We sell drive parts online to small companies that build robot arms. They keep asking for a strain wave reducer (a harmonic drive), 50 to 1, as a bare gear set that they build into their own joints. I expect 10,000 sets a year. We want to sell it at about €220, so it can't cost us more than €90 to make. The sets we resell today come back too often: rust after weeks in a parcel, or play in the joint. Ours has to arrive clean, show less than 1 arc minute of lost motion, and go together on a bench with hand tools, no press or oven.

It has to fit the usual size 20 joint. The housing bore is 70 mm H7 and steps down to 54 mm H7 on the output side. There are 16 M3 screws on a 62 mm circle, four 3 mm dowels midway between screws on the same circle, and a 54 x 1 O-ring on each side. The input shaft is 22 mm k5 and the joint sets its depth within 0.2 mm. Both shafts have their own bearings. Every customer has a different output flange, so leave them something to drill to their own pattern. A 12 mm cable sleeve must pass through the middle. Keep it to 32 mm along the axis and 250 g.

Loads at the output: 33 N m continuous, 73 N m at every start and stop for as long as it lives, and 127 N m now and then when an arm hits something. I want 7,000 hours at 33 N m with the motor at 2,000 rpm. The motors people use give 1 N m continuous and 3 N m peak. The joints are greased and closed, and work indoors.

## Design

**What the joint asks of the gear**

At 50 to 1 and an assumed 75% efficiency, 33 N m at the output needs 33 / (50 × 0.75) = 0.88 N m from the motor, which has 1. Starts at 73 N m need 1.95 N m against a peak of 3. Three load cases follow: fatigue from the flexing itself, twice per input turn; repeated starts at 73 N m; and a rare 127 N m that nothing may break under.

**1. A cup, with its output boss turned inward**

The flexible gear can be a cup with its boss inside the wall's diameter, or a hat with its flange turned outward. The diaphragm needs about 8.8 mm of radial width. Turned outward from a 49.7 mm wall, that reaches 67 mm before there is room for a screw, and the housing has only 54 mm there. The cup wins.

Its depth is 26 mm, with a 3 mm boss: 29 mm in all. The wall swings about the diaphragm by 0.495 / 22.3, or 1.3 degrees. A cup 15 mm deep would save length but swing 2.5 degrees, about twice the bending in the diaphragm.

**2. 100 teeth in 102, module 0.5**

Two teeth of difference give 50 to 1. The rim must then move out and in by one module. Module 0.6 puts the ring's pitch circle at 61.2 mm, outside the 54 mm pilot. Module 0.4 fits, but raises the tooth force at 127 N m from about 5 to over 6 kN. Module 0.5 it is, with a lift of 0.5 mm.

The cup has 20 degree stub involutes, which a hob cuts. A profile shift of 1.35 puts the roots at 50.1 mm and leaves a 0.51 mm rim over the 49.08 mm bore. Without the shift the roots would lie at 48.75 mm, inside the bore. On the short axis the tips pass with 0.45 mm to spare over the balls.

**3. Teeth that suit a swinging wall**

The teeth lift 0.55 mm near the mouth but only 0.36 mm at their far end, 10 mm back. Parallel teeth would bear only at the front. So each flank falls away by 0.35 degrees both ways from a crest 7 mm behind the mouth, and the tips drop 0.2 mm from there to 10 mm. Two hobbing passes with opposite small helices cut this.

The ring's flanks are straight at 22 degrees, which is how the cup's flank stands where they touch, and its tip corners are rounded to R0.35 to lead the teeth in. Straight flanks keep the broach simple.

**4. An oval cam in a bought flexible bearing**

Two rollers could press the rim out, but they support it on two lines only. An oval cam with a thin-ringed ball bearing supports it all round. I buy the bearing: 35.56 x 49.07 x 7.24 mm, 23 balls of 4.763 mm, 9.9 kN. It must be the version that permits 1.0 mm of radial deformation, since the lobes stand 0.5 mm out on each side.

With an estimated equivalent load of 0.98 kN, life is (9.9 / 0.98)³ = 1,030 million turns, or 8,600 h at 2,000 rpm.

A floating coupling between shaft and cam would forgive misalignment, but adds pieces and play. The cam has a plain 22 H6 bore, bonded to the shaft. At 3.4 N m the bond sees about 0.6 MPa.

**5. Play removed by picking the cam**

The flanks are set 0.003 mm tight at a lobe, which the thin rim takes up. A lift error of 0.005 mm moves a flank by 0.002 mm, or 16 arc seconds. Holding ring, cup, bearing and cam that closely on every part costs too much. Instead the first three are gauged, and a cam is picked from seven classes 0.005 mm of lift apart. All classes have the same girth, so the 0.03 mm press fit in the bearing stays the same.

**6. Thin where it flexes, thick where it is bolted**

The cup is 34CrNiMo6 at 40 HRC; a maraging steel would be stronger but works against the price. The starts at 73 N m call for it all the same before release, as the check below shows. The wave bends the rim by a fixed amount, so stress grows with thickness: 3 × 206,000 × 0.5 × 0.255 / 24.8² = 128 MPa in a plain 0.51 mm rim, before the notch of the tooth roots. These are rounded to R0.3, about as far as the ring's R0.35 tips leave room for.

The wall behind is 0.3 mm. The diaphragm is 0.22 mm outside about 43 mm across and thickens toward the boss. Its highest shear at 127 N m is near 41 mm across, about 205 MPa, against a shear yield of roughly 630.

The boss is 32 mm across and left undrilled. It has room for eight M5 screws of class 12.9 on a 24 mm circle: 8 × 11.7 kN × 0.15 × 12 mm = 168 N m by friction. Its 14 H7 bore takes a hollow pilot with 0.75 mm of wall, which leaves 12.5 mm for the cable sleeve.

**7. The ring in the housing**

The flange is 70 mm h6 and 7.5 mm wide, which covers the bearing's width. Behind it the ring steps down to the 54 mm pilot, 3 mm long and 0.7 mm thick over the tooth roots. Keeping the full diameter there would add about 33 g and use up nearly all the mass allowance.

Sixteen M3 screws of class 12.9 at 3.5 kN hold 16 × 3.5 kN × 0.15 × 31 mm = 260 N m. A groove 0.75 mm deep in each flange face squeezes the 1 mm O-ring by 25%.

**Making 10,000 a year**

- Ring, 42CrMo4 at 30 HRC: forged, turned, then broached while the pilot is still a thick collar, because a 0.7 mm wall would spring under the broach. Then the pilot is turned, and the ring is drilled, ground, tumbled and oiled.
- Cup: forged, since over nine tenths of a solid bar would become chips. Quenched and tempered, turned and ground inside while the wall is thick, turned outside on a plug, hobbed, tumbled, tooth roots shot peened, oiled.
- Cam, 42CrMo4 at 30 HRC: turned from bar, oval and bore finished in one set-up so that they are concentric, faces ground, gauged and binned.
- Bearing: bought complete, with its snap cage.

**Assembly and service**

1. Gauge ring, cup and bearing; pick the cam.
2. Press the bearing onto the cam up to its shoulder. This is the only press work, and we do it.
3. Oil the three loose units and pack them as one matched set.
4. The customer drills the boss, with carbide at this hardness, cleans the oil off its face and out of the cam's bore, bolts his flange to the boss with class 12.9 screws at the torque we state, bonds the cam to his shaft, and greases the teeth, the bearing and the inside of the cup.
5. The wave generator is pushed into the cup's mouth by hand. The bearing has 0.01 mm of play, and the lead-in and the bearing's corner catch 0.7 mm where the lobe stands 0.5 mm out.
6. The ring is bolted into the housing, and the sprung cup slides into it from the pilot's side until its mouth is level with the ring's face.

There is no wiring in the set. For service the wave generator pulls out again with its shaft. Wear is met with a new matched set.

**Check against the brief**

- 50 to 1, housing, screws, dowels, O-rings: met, with 100 / 2 teeth, 70 and 54 mm h6, 16 holes of 3.2 mm and four of 3 mm H7 on 62 mm, and two grooves 54 mm across inside.
- 22 mm k5 shaft, set within 0.2 mm: met. The bore is 22 H6, and the depth alone changes the teeth's lift by 0.55 × 0.2 / 22.3 = 0.005 mm, where 0.008 mm is allowed.
- Length 32 mm: met, 29 mm; the wave generator sits 0.1 mm inside the mouth.
- Mass 250 g: met on an estimate of 215 g.
- 12 mm sleeve: met, with hollow shafts.
- Own output pattern: met for patterns that fit the 32 mm boss. The eight M5 must be of class 12.9, which hold 33% over 127 N m. Class 10.9, at 10 kN a screw, has only 13%, and could slip in a collision and let the arm swing.
- 33 N m for 7,000 h: 8,600 h estimated for the bearing, but 7% more load would bring it down to 7,000, so that load has to be worked out. The flexing swings the diaphragm by 165 MPa against an endurance limit of 300. Bearing life and tooth wear are to be tested.
- 73 N m at every start: missed on margin. With R0.1 the tooth roots would see an estimated 730 MPa against 770 once peened, a margin of 5%. On a tooth 1.0 mm thick at the root and loaded 0.5 mm above it, R0.3 lowers the notch factor from 2.11 to 1.82, and so the stress to 730 × 1.82 / 2.11 = 630 MPa, a margin of 22%. Without peening the roots would not last. A torn cup drops the arm, and gear teeth are usually given 30% or more: before release the cup must be of maraging steel, which the model doesn't have. Its strength at the peened roots, its cost against the €90 and how customers drill a harder boss have to be worked out.
- 127 N m: wall and both screw joints hold, at 110 MPa of shear and with 168 and 260 N m. With bending and thrust the diaphragm peaks at 550 MPa, against a yield of about 1,090. The tooth root fillets yield locally; the maraging cup has to be worked out for this load too, and to be tested.
- Motor of 1 N m: 0.88 N m if the efficiency is 75%, or up to 0.95 if the preload's drag comes on top; to be tested.
- Lost motion under 1 arc minute: about 0.6 estimated; to be tested. If cam class, shaft depth and run-out are all at their worst, one lobe goes slack and the other keeps the set tight.
- Hand tools: to be tested for the assembly. The tightest shaft and cam bore overlap by 0.011 mm and must be drawn together with a screw. Drilling the boss at 40 HRC needs a machine; whether every customer has one must still be asked.
- Rust in the parcel: all steel is oiled; to be tested.
- €90: not costed; bearing, blanks and machining must be priced before release. The bought bearing, forged blanks, straight broached flanks, binned cams and single undrilled boss serve it; the maraging cup that 73 N m calls for works against it.

design.py (build123d, millimetres) builds the pieces and their assembly, and ends with product, the parts list, where each made piece names the folder of its shop programs. Its other words: bodies: what moves as one, the first standing still; joins: how the copies of a body hold; joints: a tree, each at 0 in the pose drawn; flexible: thin and springy; couples: gears, screws, belts and cables; order: each copy with the way it comes from, and how far; show: about six seconds of the product at work; stands: false if it is held, hung or bolted down; mounted: what a wall, door or bench holds; hosted: borne by the machine named in part_of; bends: pressed aside as the other moves; part_of: the larger machine; yearly: how many are made in a year; spec: the ratings, loads, sizes and flows of such a product.

FILE: design.py
"""Cup-type strain wave gear component set, size 20, 50 to 1.

Three loose parts on one axis: circular spline (fixed), wave generator (input), flexspline (output).
Each piece has its axis along Z, with +Z toward the input side.

The wave generator is drawn oval, as it is shipped: cam, both rings, and the balls between them.
The cup flexes twice in each turn of the cam, and is drawn round, as it is made: the outer ring stands
DEFLECTION into its rim at the two lobes, and springs it out by that much into the circular spline's teeth.
The cup's wall swings about its diaphragm, so its teeth lift more at the mouth than further back. They are
thinned toward the mouth to suit, and bear over the bearing's width: in front at a lobe, further back beside it.
"""

import math

from build123d import *


# Gearing
MODULE = 0.5
CUP_TEETH = 100
RING_TEETH = CUP_TEETH + 2
PRESSURE_ANGLE = 20
SHIFT = 1.35  # leaves a rim of 0.51 under the roots, which carries the tooth loads as well as the wave
THINNING = 0.23  # at the crest; wide gaps let the toothed rim bend
DEFLECTION = MODULE  # of the cup's rim over the balls: out at the lobes, in between them
LEAD_TAPER = 0.35  # degrees on each flank of the cup, falling away both ways from the crest
CREST = 7  # from the mouth; behind it the rim has no bearing under it, and its teeth are relieved
# The thin rim takes up a light preload. From 0.008 less lift to 0.015 more, the play stays under 20 seconds of arc and the drag under 7 cN m.
PRELOAD = 0.003  # on each flank at a lobe, at the teeth's front end
RATIO = CUP_TEETH / (CUP_TEETH - RING_TEETH)
OVERRUN = 0.1  # of a cut beyond the metal

# Flexible ball bearing of size 20: its sizes when round
BEARING_BORE = 35.56
BEARING_D = 49.07
BEARING_WIDTH = 7.24
BEARING_INSET = 0.1  # below the cup's mouth
BALL_DEPTH = BEARING_INSET + BEARING_WIDTH / 2
RACE_WALL = 1.2
RACE_EDGE = 0.2
RACE_CORNER = 0.5  # on bore and outside: it rides up the lead-ins of cam and cup
BALL_D = 4.763  # 3/16 inch
BALLS = 23
BALL_CIRCLE = (BEARING_BORE + BEARING_D) / 2
GROOVE_D = BALL_D + 0.02
CAGE_WALL = 2.8
CAGE_BACK = 3.5  # from the balls' plane to the back of its ring
CAGE_REACH = 1.9  # from the balls' plane to its fingertips
POCKET_D = BALL_D + 0.14
POCKET_THROAT = BALL_D - 0.3  # snaps over the ball
POCKET_MOUTH = BALL_D + 0.05  # its lead-in

# Flexspline: z = 0 is its mouth
CUP_PLAY = 0.01  # round the outer ring: only the sprung wall grips it, so it goes in and out by hand; the seat is ground
CUP_BORE = BEARING_D + CUP_PLAY
CUP_DEPTH = 26
CUP_WALL = 0.3
CUP_D = CUP_BORE + 2 * CUP_WALL
CUP_CORNER = 1.2  # inside radius
CUP_LEAD_IN = 0.2  # with the outer ring's corner it catches 0.7 a side, and the lobes stand 0.5 out
CUP_LEAD_IN_LENGTH = 0.8
CUP_ROOT_D = MODULE * (CUP_TEETH - 2.5 + 2 * SHIFT)
CUP_ROOT_RADIUS = 0.3  # as round as the circular spline's tips leave room for; shot peened
CUP_TIP_D = 51.4  # the tips' edges are broken to R0.05 in tumbling
TIP_RELIEF = 0.2  # the tips fall away toward the band's end, where they lift less, so that they enter clear
RELIEF_START = CREST  # up to here the teeth are whole, and bear well beyond the lobe
LIP_D = CUP_ROOT_D - 0.02
BAND_START = 1.2  # the teeth stand from here
BAND_END = 10  # to here
BAND_RUN_OUT = 12.5  # and are gone here
BAND_BLEND = 3
# The wave bends the diaphragm by a fixed amount, so it is thin, and thickens in a long arc toward the boss. It swings by 165 MPa,
# against an endurance limit of 300 as turned, and peaks at 550 under the momentary torque and its thrust.
DIAPHRAGM = 0.22
DIAPHRAGM_AT_BOSS = 0.45
DIAPHRAGM_WAIST_D = 41  # where its slope ends
DIAPHRAGM_BLEND = 40
BOSS_D = 32
BOSS_THICKNESS = 3
BOSS_FILLET = 1
BOSS_BORE = 14  # H7 pilot for the output shaft; the boss is sold undrilled, with room for 8 screws M5 on a 24 circle
BOSS_CHAMFER = 0.3
CUP_LENGTH = CUP_DEPTH + BOSS_THICKNESS
LIFT = DEFLECTION - CUP_PLAY / 2  # of a tooth at a lobe, over the balls

# Circular spline: z = 0 is its face on the input side
RING_D = 70  # h6 register of a size 20 housing
FLANGE_WIDTH = 7.5
RING_CHAMFER = 0.5
PILOT_D = 54  # h6 pilot of a size 20 housing; it only centres, since the teeth bear within the flange
PILOT_HEIGHT = 3
PILOT_LEAD_IN = 0.2
PILOT_LEAD_IN_LENGTH = 0.5
RING_WIDTH = FLANGE_WIDTH + PILOT_HEIGHT
FACE_GROOVE_WIDTH = 1.5
FACE_GROOVE_DEPTH = 0.75  # squeezes the O-ring by 25%
RING_TIP_D = 51.3
RING_TIP_RADIUS = 0.35  # round tips lead the cup's teeth into mesh
RING_FLANK_ANGLE = 22  # follows the cup's teeth as they slide in, so that many share the load
CONTACT_D = 50.9  # of the cup, where the flanks touch at a lobe: clear of its tips
RING_ROOT_D = 52.6  # 0.05 over the cup's tips where they lift most
RING_ROOT_RADIUS = 0.1
RING_MOUTH_D = 52.7  # the teeth are chamfered out to this at both ends
TOOTH_CHAMFER = 1
HOLE_CIRCLE = 62
SCREWS = 16
SCREW_HOLE = 3.2  # ISO 273 fine, for M3
DOWELS = 4
DOWEL_HOLE = 3  # midway between two screws; H7, for ISO 2338 dowels
HOLE_CHAMFER = 0.1

# Cam: z = 0 is its face on the input side
CAM_PRESS = 0.03  # in the inner ring: takes up the bearing's play, and holds 950 N against 200 N of thrust
CAM_D = BEARING_BORE + CAM_PRESS  # the mean of its long and short axis
CAM_D_LIMIT = 0.008  # each way: a smaller cam loses its grip, and a larger one pinches the balls
CAM_THICKNESS = 8
CAM_BORE = 22  # H6, plain: bonded on the buyer's k5 shaft, it is 0.006 off centre and 0.003 swollen at most
CAM_CHAMFER = 0.3  # with the inner ring's corner it catches 0.8 a side, and the lobes stand 0.52 out
SHOULDER_D = 38.5  # keeps the bearing from creeping into the cup
# Ring, cup and bearing are gauged, and the cam's class is picked from their sizes before it is pressed in.
CAM_CLASSES = range(-3, 4)  # class 0 is drawn
CAM_CLASS_STEP = 0.005  # more lift at the lobes and less between them, so all classes have one girth and one press fit


def polar(radius, angle):
    return radius * math.cos(angle), radius * math.sin(angle)


def oval(d, lift=DEFLECTION):
    """The half axes of a circle of diameter d when the cam has sprung it; the long one lies along X."""
    return d / 2 + lift, d / 2 - lift


def half_tooth(radius, depth):
    """Half the angle that a tooth of the cup takes up at that radius, so far behind the mouth."""
    pressure = math.radians(PRESSURE_ANGLE)
    there = math.acos(MODULE * CUP_TEETH / 2 * math.cos(pressure) / radius)
    taper = 2 * abs(depth - CREST) * math.tan(math.radians(LEAD_TAPER))
    thickness = math.pi / 2 + 2 * SHIFT * math.tan(pressure) - (THINNING + taper) / MODULE
    return thickness / CUP_TEETH + (math.tan(pressure) - pressure) - (math.tan(there) - there)


def cup_gap(depth):
    """One gap of the cup on the X axis, so far behind the mouth: two curved flanks and a root with round corners."""
    top, foot = CUP_TIP_D / 2 + OVERRUN / 2, CUP_ROOT_D / 2
    flank = [polar(r, math.pi / CUP_TEETH - half_tooth(r, depth)) for r in (top, (top + foot) / 2, foot)]
    other = [(x, -y) for x, y in flank]
    with BuildSketch(mode=Mode.PRIVATE) as gap:
        with BuildLine():
            ThreePointArc(*flank)
            ThreePointArc(flank[-1], (foot, 0), other[-1])
            ThreePointArc(*other)
            Line(other[0], flank[0])
        make_face()
        fillet(corners(gap, flank[-1], other[-1]), CUP_ROOT_RADIUS)
    return Pos(0, 0, -depth) * gap.face()


def ring_flank():
    """Tip and root of one side of the circular spline's gap on the X axis. It lies on the cup's flank as that stands at a lobe, at the teeth's front end."""
    x, y = polar(CONTACT_D / 2, half_tooth(CONTACT_D / 2, BAND_START))
    lift = LIFT * (CUP_DEPTH - BAND_START) / (CUP_DEPTH - BALL_DEPTH)
    slope = math.tan(math.radians(RING_FLANK_ANGLE))
    return [(d / 2, y - PRELOAD + (x + lift - d / 2) * slope) for d in (RING_TIP_D, RING_ROOT_D)]


def ring_pitch():
    """One pitch of the circular spline, from the middle of a tooth to the next: straight flanks between round tips and a round root."""
    tip, root = ring_flank()
    middle = math.pi / RING_TEETH
    side = [root, tip, polar(tip[0] * math.cos(middle) + tip[1] * math.sin(middle), middle)]
    with BuildLine(mode=Mode.PRIVATE) as pitch:
        FilletPolyline(*[(x, -y) for x, y in reversed(side)], *side, radius=[RING_TIP_RADIUS, RING_ROOT_RADIUS, RING_ROOT_RADIUS, RING_TIP_RADIUS])
    return pitch.wire()


def corners(sketch, *points):
    return [sketch.vertices().sort_by_distance(point)[0] for point in points]


def screw_places():
    return PolarLocations(HOLE_CIRCLE / 2, SCREWS, start_angle=180 / SCREWS)


def dowel_places():
    return PolarLocations(HOLE_CIRCLE / 2, DOWELS)


def ball_places():
    """The cage spaces the balls evenly; each lies as far out as the oval raceway puts it."""
    a, b = oval(BALL_CIRCLE)
    angles = [2 * math.pi * k / BALLS for k in range(BALLS)]
    return [Pos(*polar(a * b / math.hypot(b * math.cos(t), a * math.sin(t)), t)) for t in angles]


def make_circular_spline():
    rim, pilot, mouth, tip = RING_D / 2, PILOT_D / 2, RING_MOUTH_D / 2, RING_TIP_D / 2
    bore = tip - OVERRUN
    chamfered = TOOTH_CHAMFER * (mouth - bore) / (mouth - tip)
    pitch = ring_pitch()
    with BuildPart() as ring:
        with BuildSketch(Plane.XZ) as section:
            Polygon((mouth, 0), (bore, -chamfered), (bore, chamfered - RING_WIDTH), (mouth, -RING_WIDTH), (pilot - PILOT_LEAD_IN, -RING_WIDTH),
                    (pilot, PILOT_LEAD_IN_LENGTH - RING_WIDTH), (pilot, -FLANGE_WIDTH), (rim, -FLANGE_WIDTH), (rim, 0), align=None)
            chamfer(corners(section, (rim, 0), (rim, -FLANGE_WIDTH)), RING_CHAMFER)
            with Locations((pilot, 0), (pilot, -FLANGE_WIDTH)):
                Rectangle(FACE_GROOVE_WIDTH, 2 * FACE_GROOVE_DEPTH, align=(Align.MIN, Align.CENTER), mode=Mode.SUBTRACT)
        revolve(axis=Axis.Z)
        for face in (Plane.XY, Plane((0, 0, -FLANGE_WIDTH), z_dir=(0, 0, -1), x_dir=(1, 0, 0))):
            for places, d in ((screw_places, SCREW_HOLE), (dowel_places, DOWEL_HOLE)):
                with Locations(face), places():
                    CounterSinkHole(d / 2, d / 2 + HOLE_CHAMFER, FLANGE_WIDTH, 90)
        with BuildSketch():
            make_face([edge for place in PolarLocations(0, RING_TEETH) for edge in (place * pitch).edges()])
        extrude(amount=-RING_WIDTH, mode=Mode.SUBTRACT)
    return ring.part


def make_flexspline():
    bore, wall, tip, boss, hole = CUP_BORE / 2, CUP_D / 2, CUP_TIP_D / 2, BOSS_D / 2, BOSS_BORE / 2
    floor, heel, neck, waist = -CUP_DEPTH, -CUP_DEPTH - DIAPHRAGM, -CUP_DEPTH - DIAPHRAGM_AT_BOSS, DIAPHRAGM_WAIST_D / 2
    sections = [cup_gap(depth) for depth in (0, CREST, BAND_RUN_OUT)]
    with BuildPart() as cup:
        with BuildSketch(Plane.XZ) as section:
            Polygon((bore + CUP_LEAD_IN, 0), (bore, -CUP_LEAD_IN_LENGTH), (bore, floor), (hole, floor), (hole, -CUP_LENGTH), (boss, -CUP_LENGTH),
                    (boss, neck), (waist, heel), (wall, heel), (wall, -BAND_RUN_OUT),
                    (tip - TIP_RELIEF, -BAND_END), (tip, -RELIEF_START), (tip, -BAND_START), (LIP_D / 2, 0), align=None)
            fillet(corners(section, (bore, floor)), CUP_CORNER)
            fillet(corners(section, (wall, heel)), CUP_CORNER + CUP_WALL)
            fillet(corners(section, (waist, heel)), DIAPHRAGM_BLEND)
            fillet(corners(section, (boss, neck)), BOSS_FILLET)
            fillet(corners(section, (wall, -BAND_RUN_OUT)), BAND_BLEND)
            chamfer(corners(section, (hole, floor), (hole, -CUP_LENGTH), (boss, -CUP_LENGTH)), BOSS_CHAMFER)
        revolve(axis=Axis.Z)
        gap = loft(sections, ruled=True, mode=Mode.PRIVATE)
        with PolarLocations(0, CUP_TEETH, start_angle=180 / CUP_TEETH):
            add(gap, mode=Mode.SUBTRACT)
    return cup.part


def make_cam():
    with BuildPart() as cam:
        with BuildSketch():
            Ellipse(*oval(CAM_D))
        extrude(amount=-BEARING_WIDTH)
        chamfer(cam.edges().sort_by(Axis.Z)[-1], CAM_CHAMFER)
        with BuildSketch(Plane.XY.offset(-BEARING_WIDTH)):
            Circle(SHOULDER_D / 2)
        extrude(amount=BEARING_WIDTH - CAM_THICKNESS)
        Hole(CAM_BORE / 2)
        chamfer([e for e in cam.edges().filter_by(GeomType.CIRCLE) if e.radius < CAM_D / 2], CAM_CHAMFER)
    return cam.part


# The bearing's parts have the balls' plane at z = 0.
def bearing_ring(seat_d, land_d):
    """A ring sprung to the cam's oval, between its seat and the land that holds the raceway."""
    with BuildPart() as ring:
        with BuildSketch():
            Ellipse(*oval(max(seat_d, land_d)))
            Ellipse(*oval(min(seat_d, land_d)), mode=Mode.SUBTRACT)
        extrude(amount=BEARING_WIDTH / 2, both=True)
        edges = ring.edges().filter_by(GeomType.ELLIPSE).sort_by(lambda e: abs(e.length - math.pi * seat_d))
        fillet(edges[:2], RACE_CORNER)
        chamfer(edges[2:], RACE_EDGE)
        with BuildLine() as track:
            EllipticalCenterArc((0, 0), *oval(BALL_CIRCLE), arc_size=360)
        with BuildSketch(Plane.XZ):
            with Locations((oval(BALL_CIRCLE)[0], 0)):
                Circle(GROOVE_D / 2)
        sweep(path=track.line, mode=Mode.SUBTRACT)
    return ring.part


def make_inner_ring():
    return bearing_ring(BEARING_BORE, BEARING_BORE + 2 * RACE_WALL)


def make_outer_ring():
    return bearing_ring(BEARING_D, BEARING_D - 2 * RACE_WALL)


def make_cage():
    """A one-sided snap cage. It stays round: its pockets are radially straight, so the balls can follow the oval."""
    throat = math.sqrt(POCKET_D ** 2 - POCKET_THROAT ** 2) / 2
    with BuildPart() as cage:
        with BuildSketch(Plane.XY.offset(-CAGE_BACK)):
            Circle((BALL_CIRCLE + CAGE_WALL) / 2)
            Circle((BALL_CIRCLE - CAGE_WALL) / 2, mode=Mode.SUBTRACT)
        extrude(amount=CAGE_BACK + CAGE_REACH)
        with BuildSketch(Plane.YZ, mode=Mode.PRIVATE) as pocket:
            Circle(POCKET_D / 2)
            Polygon((-POCKET_THROAT / 2, throat), (POCKET_THROAT / 2, throat), (POCKET_MOUTH / 2, CAGE_REACH), (0, BALL_D), (-POCKET_MOUTH / 2, CAGE_REACH), align=None)
        cutter = extrude(pocket.sketch, amount=CAGE_WALL, both=True, mode=Mode.PRIVATE)
        with PolarLocations(BALL_CIRCLE / 2, BALLS):
            add(cutter, mode=Mode.SUBTRACT)
    return cage.part


def make_ball():
    with BuildPart() as ball:
        Sphere(BALL_D / 2)
    return ball.part


# The set stands on the circular spline's rim, with its mouth toward -y and the cam's long axis along x.
AXIS_HEIGHT = RING_D / 2
MOUTH = Location((0, 0, AXIS_HEIGHT), (90, 0, 0))
CAM_FACE = MOUTH * Pos(0, 0, -BEARING_INSET)
BALL_PLANE = MOUTH * Pos(0, 0, -BALL_DEPTH)

if __name__ == "__main__":
    ball = make_ball()
    assembly = Compound(children=[
        MOUTH * make_circular_spline(),  # Circular spline-1
        MOUTH * make_flexspline(),  # Flexspline-1
        CAM_FACE * make_cam(),  # Cam-1
        BALL_PLANE * make_inner_ring(),  # Inner ring-1
        BALL_PLANE * make_outer_ring(),  # Outer ring-1
        BALL_PLANE * make_cage(),  # Cage-1
        *[BALL_PLANE * place * ball for place in ball_places()],  # Ball
    ])

BEARING = f"flexible ball bearing {BEARING_BORE} x {BEARING_D} x {BEARING_WIDTH}, corners R{RACE_CORNER}, 9.9 kN, permitted radial deformation 1.0"
BALL_COPIES = [f"Ball-{k + 1}" for k in range(BALLS)]
CENTRE_LINE = {"at": [0, 0, AXIS_HEIGHT], "axis": [0, -1, 0]}
# The cage runs between the speeds of its two rings.
CAGE_RATIO = ((1 - BALL_D / BALL_CIRCLE) + (1 + BALL_D / BALL_CIRCLE) / RATIO) / 2
RATED_TORQUE, MOMENTARY_TORQUE = 33, 127  # N m at the output; 73 at start and stop
EFFICIENCY = 0.75

product = {
    "name": "Strain wave gear component set, cup type, size 20, 50 to 1",
    "yearly": 10000,
    # The blanks of the three made pieces are quenched and tempered before they are cut, ring and cam to 30 HRC and the cup to 40
    "pieces": {
        "Circular spline": {"folder": "circular_spline", "material": "alloy steel 42CrMo4", "finish": "grey steel"},
        "Flexspline": {"folder": "flexspline", "material": "alloy steel 34CrNiMo6", "finish": "grey steel", "flexible": True},
        "Cam": {"folder": "cam", "material": "alloy steel 42CrMo4", "finish": "bright steel"},
        "Inner ring": {"bought": BEARING, "material": "bearing steel 100Cr6", "finish": "bright steel"},
        "Outer ring": {"bought": BEARING, "material": "bearing steel 100Cr6", "finish": "bright steel"},
        "Cage": {"bought": BEARING, "material": "PA6-GF30", "finish": "black plastic"},
        "Ball": {"bought": BEARING, "material": "bearing steel 100Cr6", "finish": "chrome"},
    },
    "bodies": {
        "circular spline": ["Circular spline-1"],
        "wave generator": ["Cam-1", "Inner ring-1", "Outer ring-1"],  # the outer ring's oval runs round with the cam, while its steel stays with the cup
        "ball set": ["Cage-1", *BALL_COPIES],  # each ball also spins, and rides out and in with the oval
        "flexspline": ["Flexspline-1"],
    },
    "joins": [["Cam-1", "Inner ring-1", "press"]],
    # The joint that the set is built into carries the input shaft and the output flange on its own bearings,
    # and its shaft sets the wave generator's depth in the cup, within 0.2.
    "joints": [
        {"name": "input", "type": "hinge", "on": "circular spline", "moves": "wave generator", **CENTRE_LINE, "hosted": True},
        {"name": "output", "type": "hinge", "on": "circular spline", "moves": "flexspline", **CENTRE_LINE, "hosted": True},
        {"name": "cage", "type": "hinge", "on": "wave generator", "moves": "ball set", **CENTRE_LINE},
    ],
    # The cam's two lobes roll the mesh round the circular spline: in each turn the cup falls back by two teeth.
    # The teeth that mesh are those of cup and circular spline; the outer ring presses them together
    "couples": [{"follows": "output", "drive": "input", "ratio": 1 / RATIO, "between": ["Flexspline-1", "Outer ring-1"]}],
    "bends": [["Flexspline-1", "Outer ring-1"]],  # the lobes spring the cup oval; its girth stays the same
    "order": [
        {"group": "wave generator", "steps": [
            {"put": ["Cam-1"]},
            {"put": ["Inner ring-1", "Outer ring-1", "Cage-1", *BALL_COPIES], "from": [0, -1, 0], "travel": 12},  # it comes round, and the cam's chamfer springs it oval
        ]},
        {"group": "sprung cup", "steps": [
            {"put": ["Flexspline-1"]},
            {"put": ["@wave generator"], "from": [0, -1, 0], "travel": 15},  # the cup stands free on its boss, and its lead-in springs it oval
        ]},
        {"put": ["Circular spline-1"]},
        {"put": ["@sprung cup"], "from": [0, 1, 0], "travel": 15},  # centred, so that both lobes mesh alike; the teeth's thin ends lead
    ],
    "show": [{"move": {"input": 360 * turns, "cage": 360 * turns * (CAGE_RATIO - 1)}, "seconds": seconds, "steady": True} for turns, seconds in ((1, 2), (25, 4))],
    "stands": False,
    "mounted": ["Circular spline-1"],
    "part_of": "robot joint",
    "spec": {
        "size": [RING_D, CUP_LENGTH, RING_D],
        "grams": 215,
        "mates": [["Circular spline-1", f"PCD {HOLE_CIRCLE}"]],
        "loads": [{"joint": "output", "newton_metres": MOMENTARY_TORQUE}],
        "work": [{"drive": "input", "by": "motor", "out": "output", "travel": 360 / -RATIO, "newtons": 1000 * RATED_TORQUE,
                  "rated": 1000 * RATED_TORQUE / -RATIO / EFFICIENCY}],
    },
}
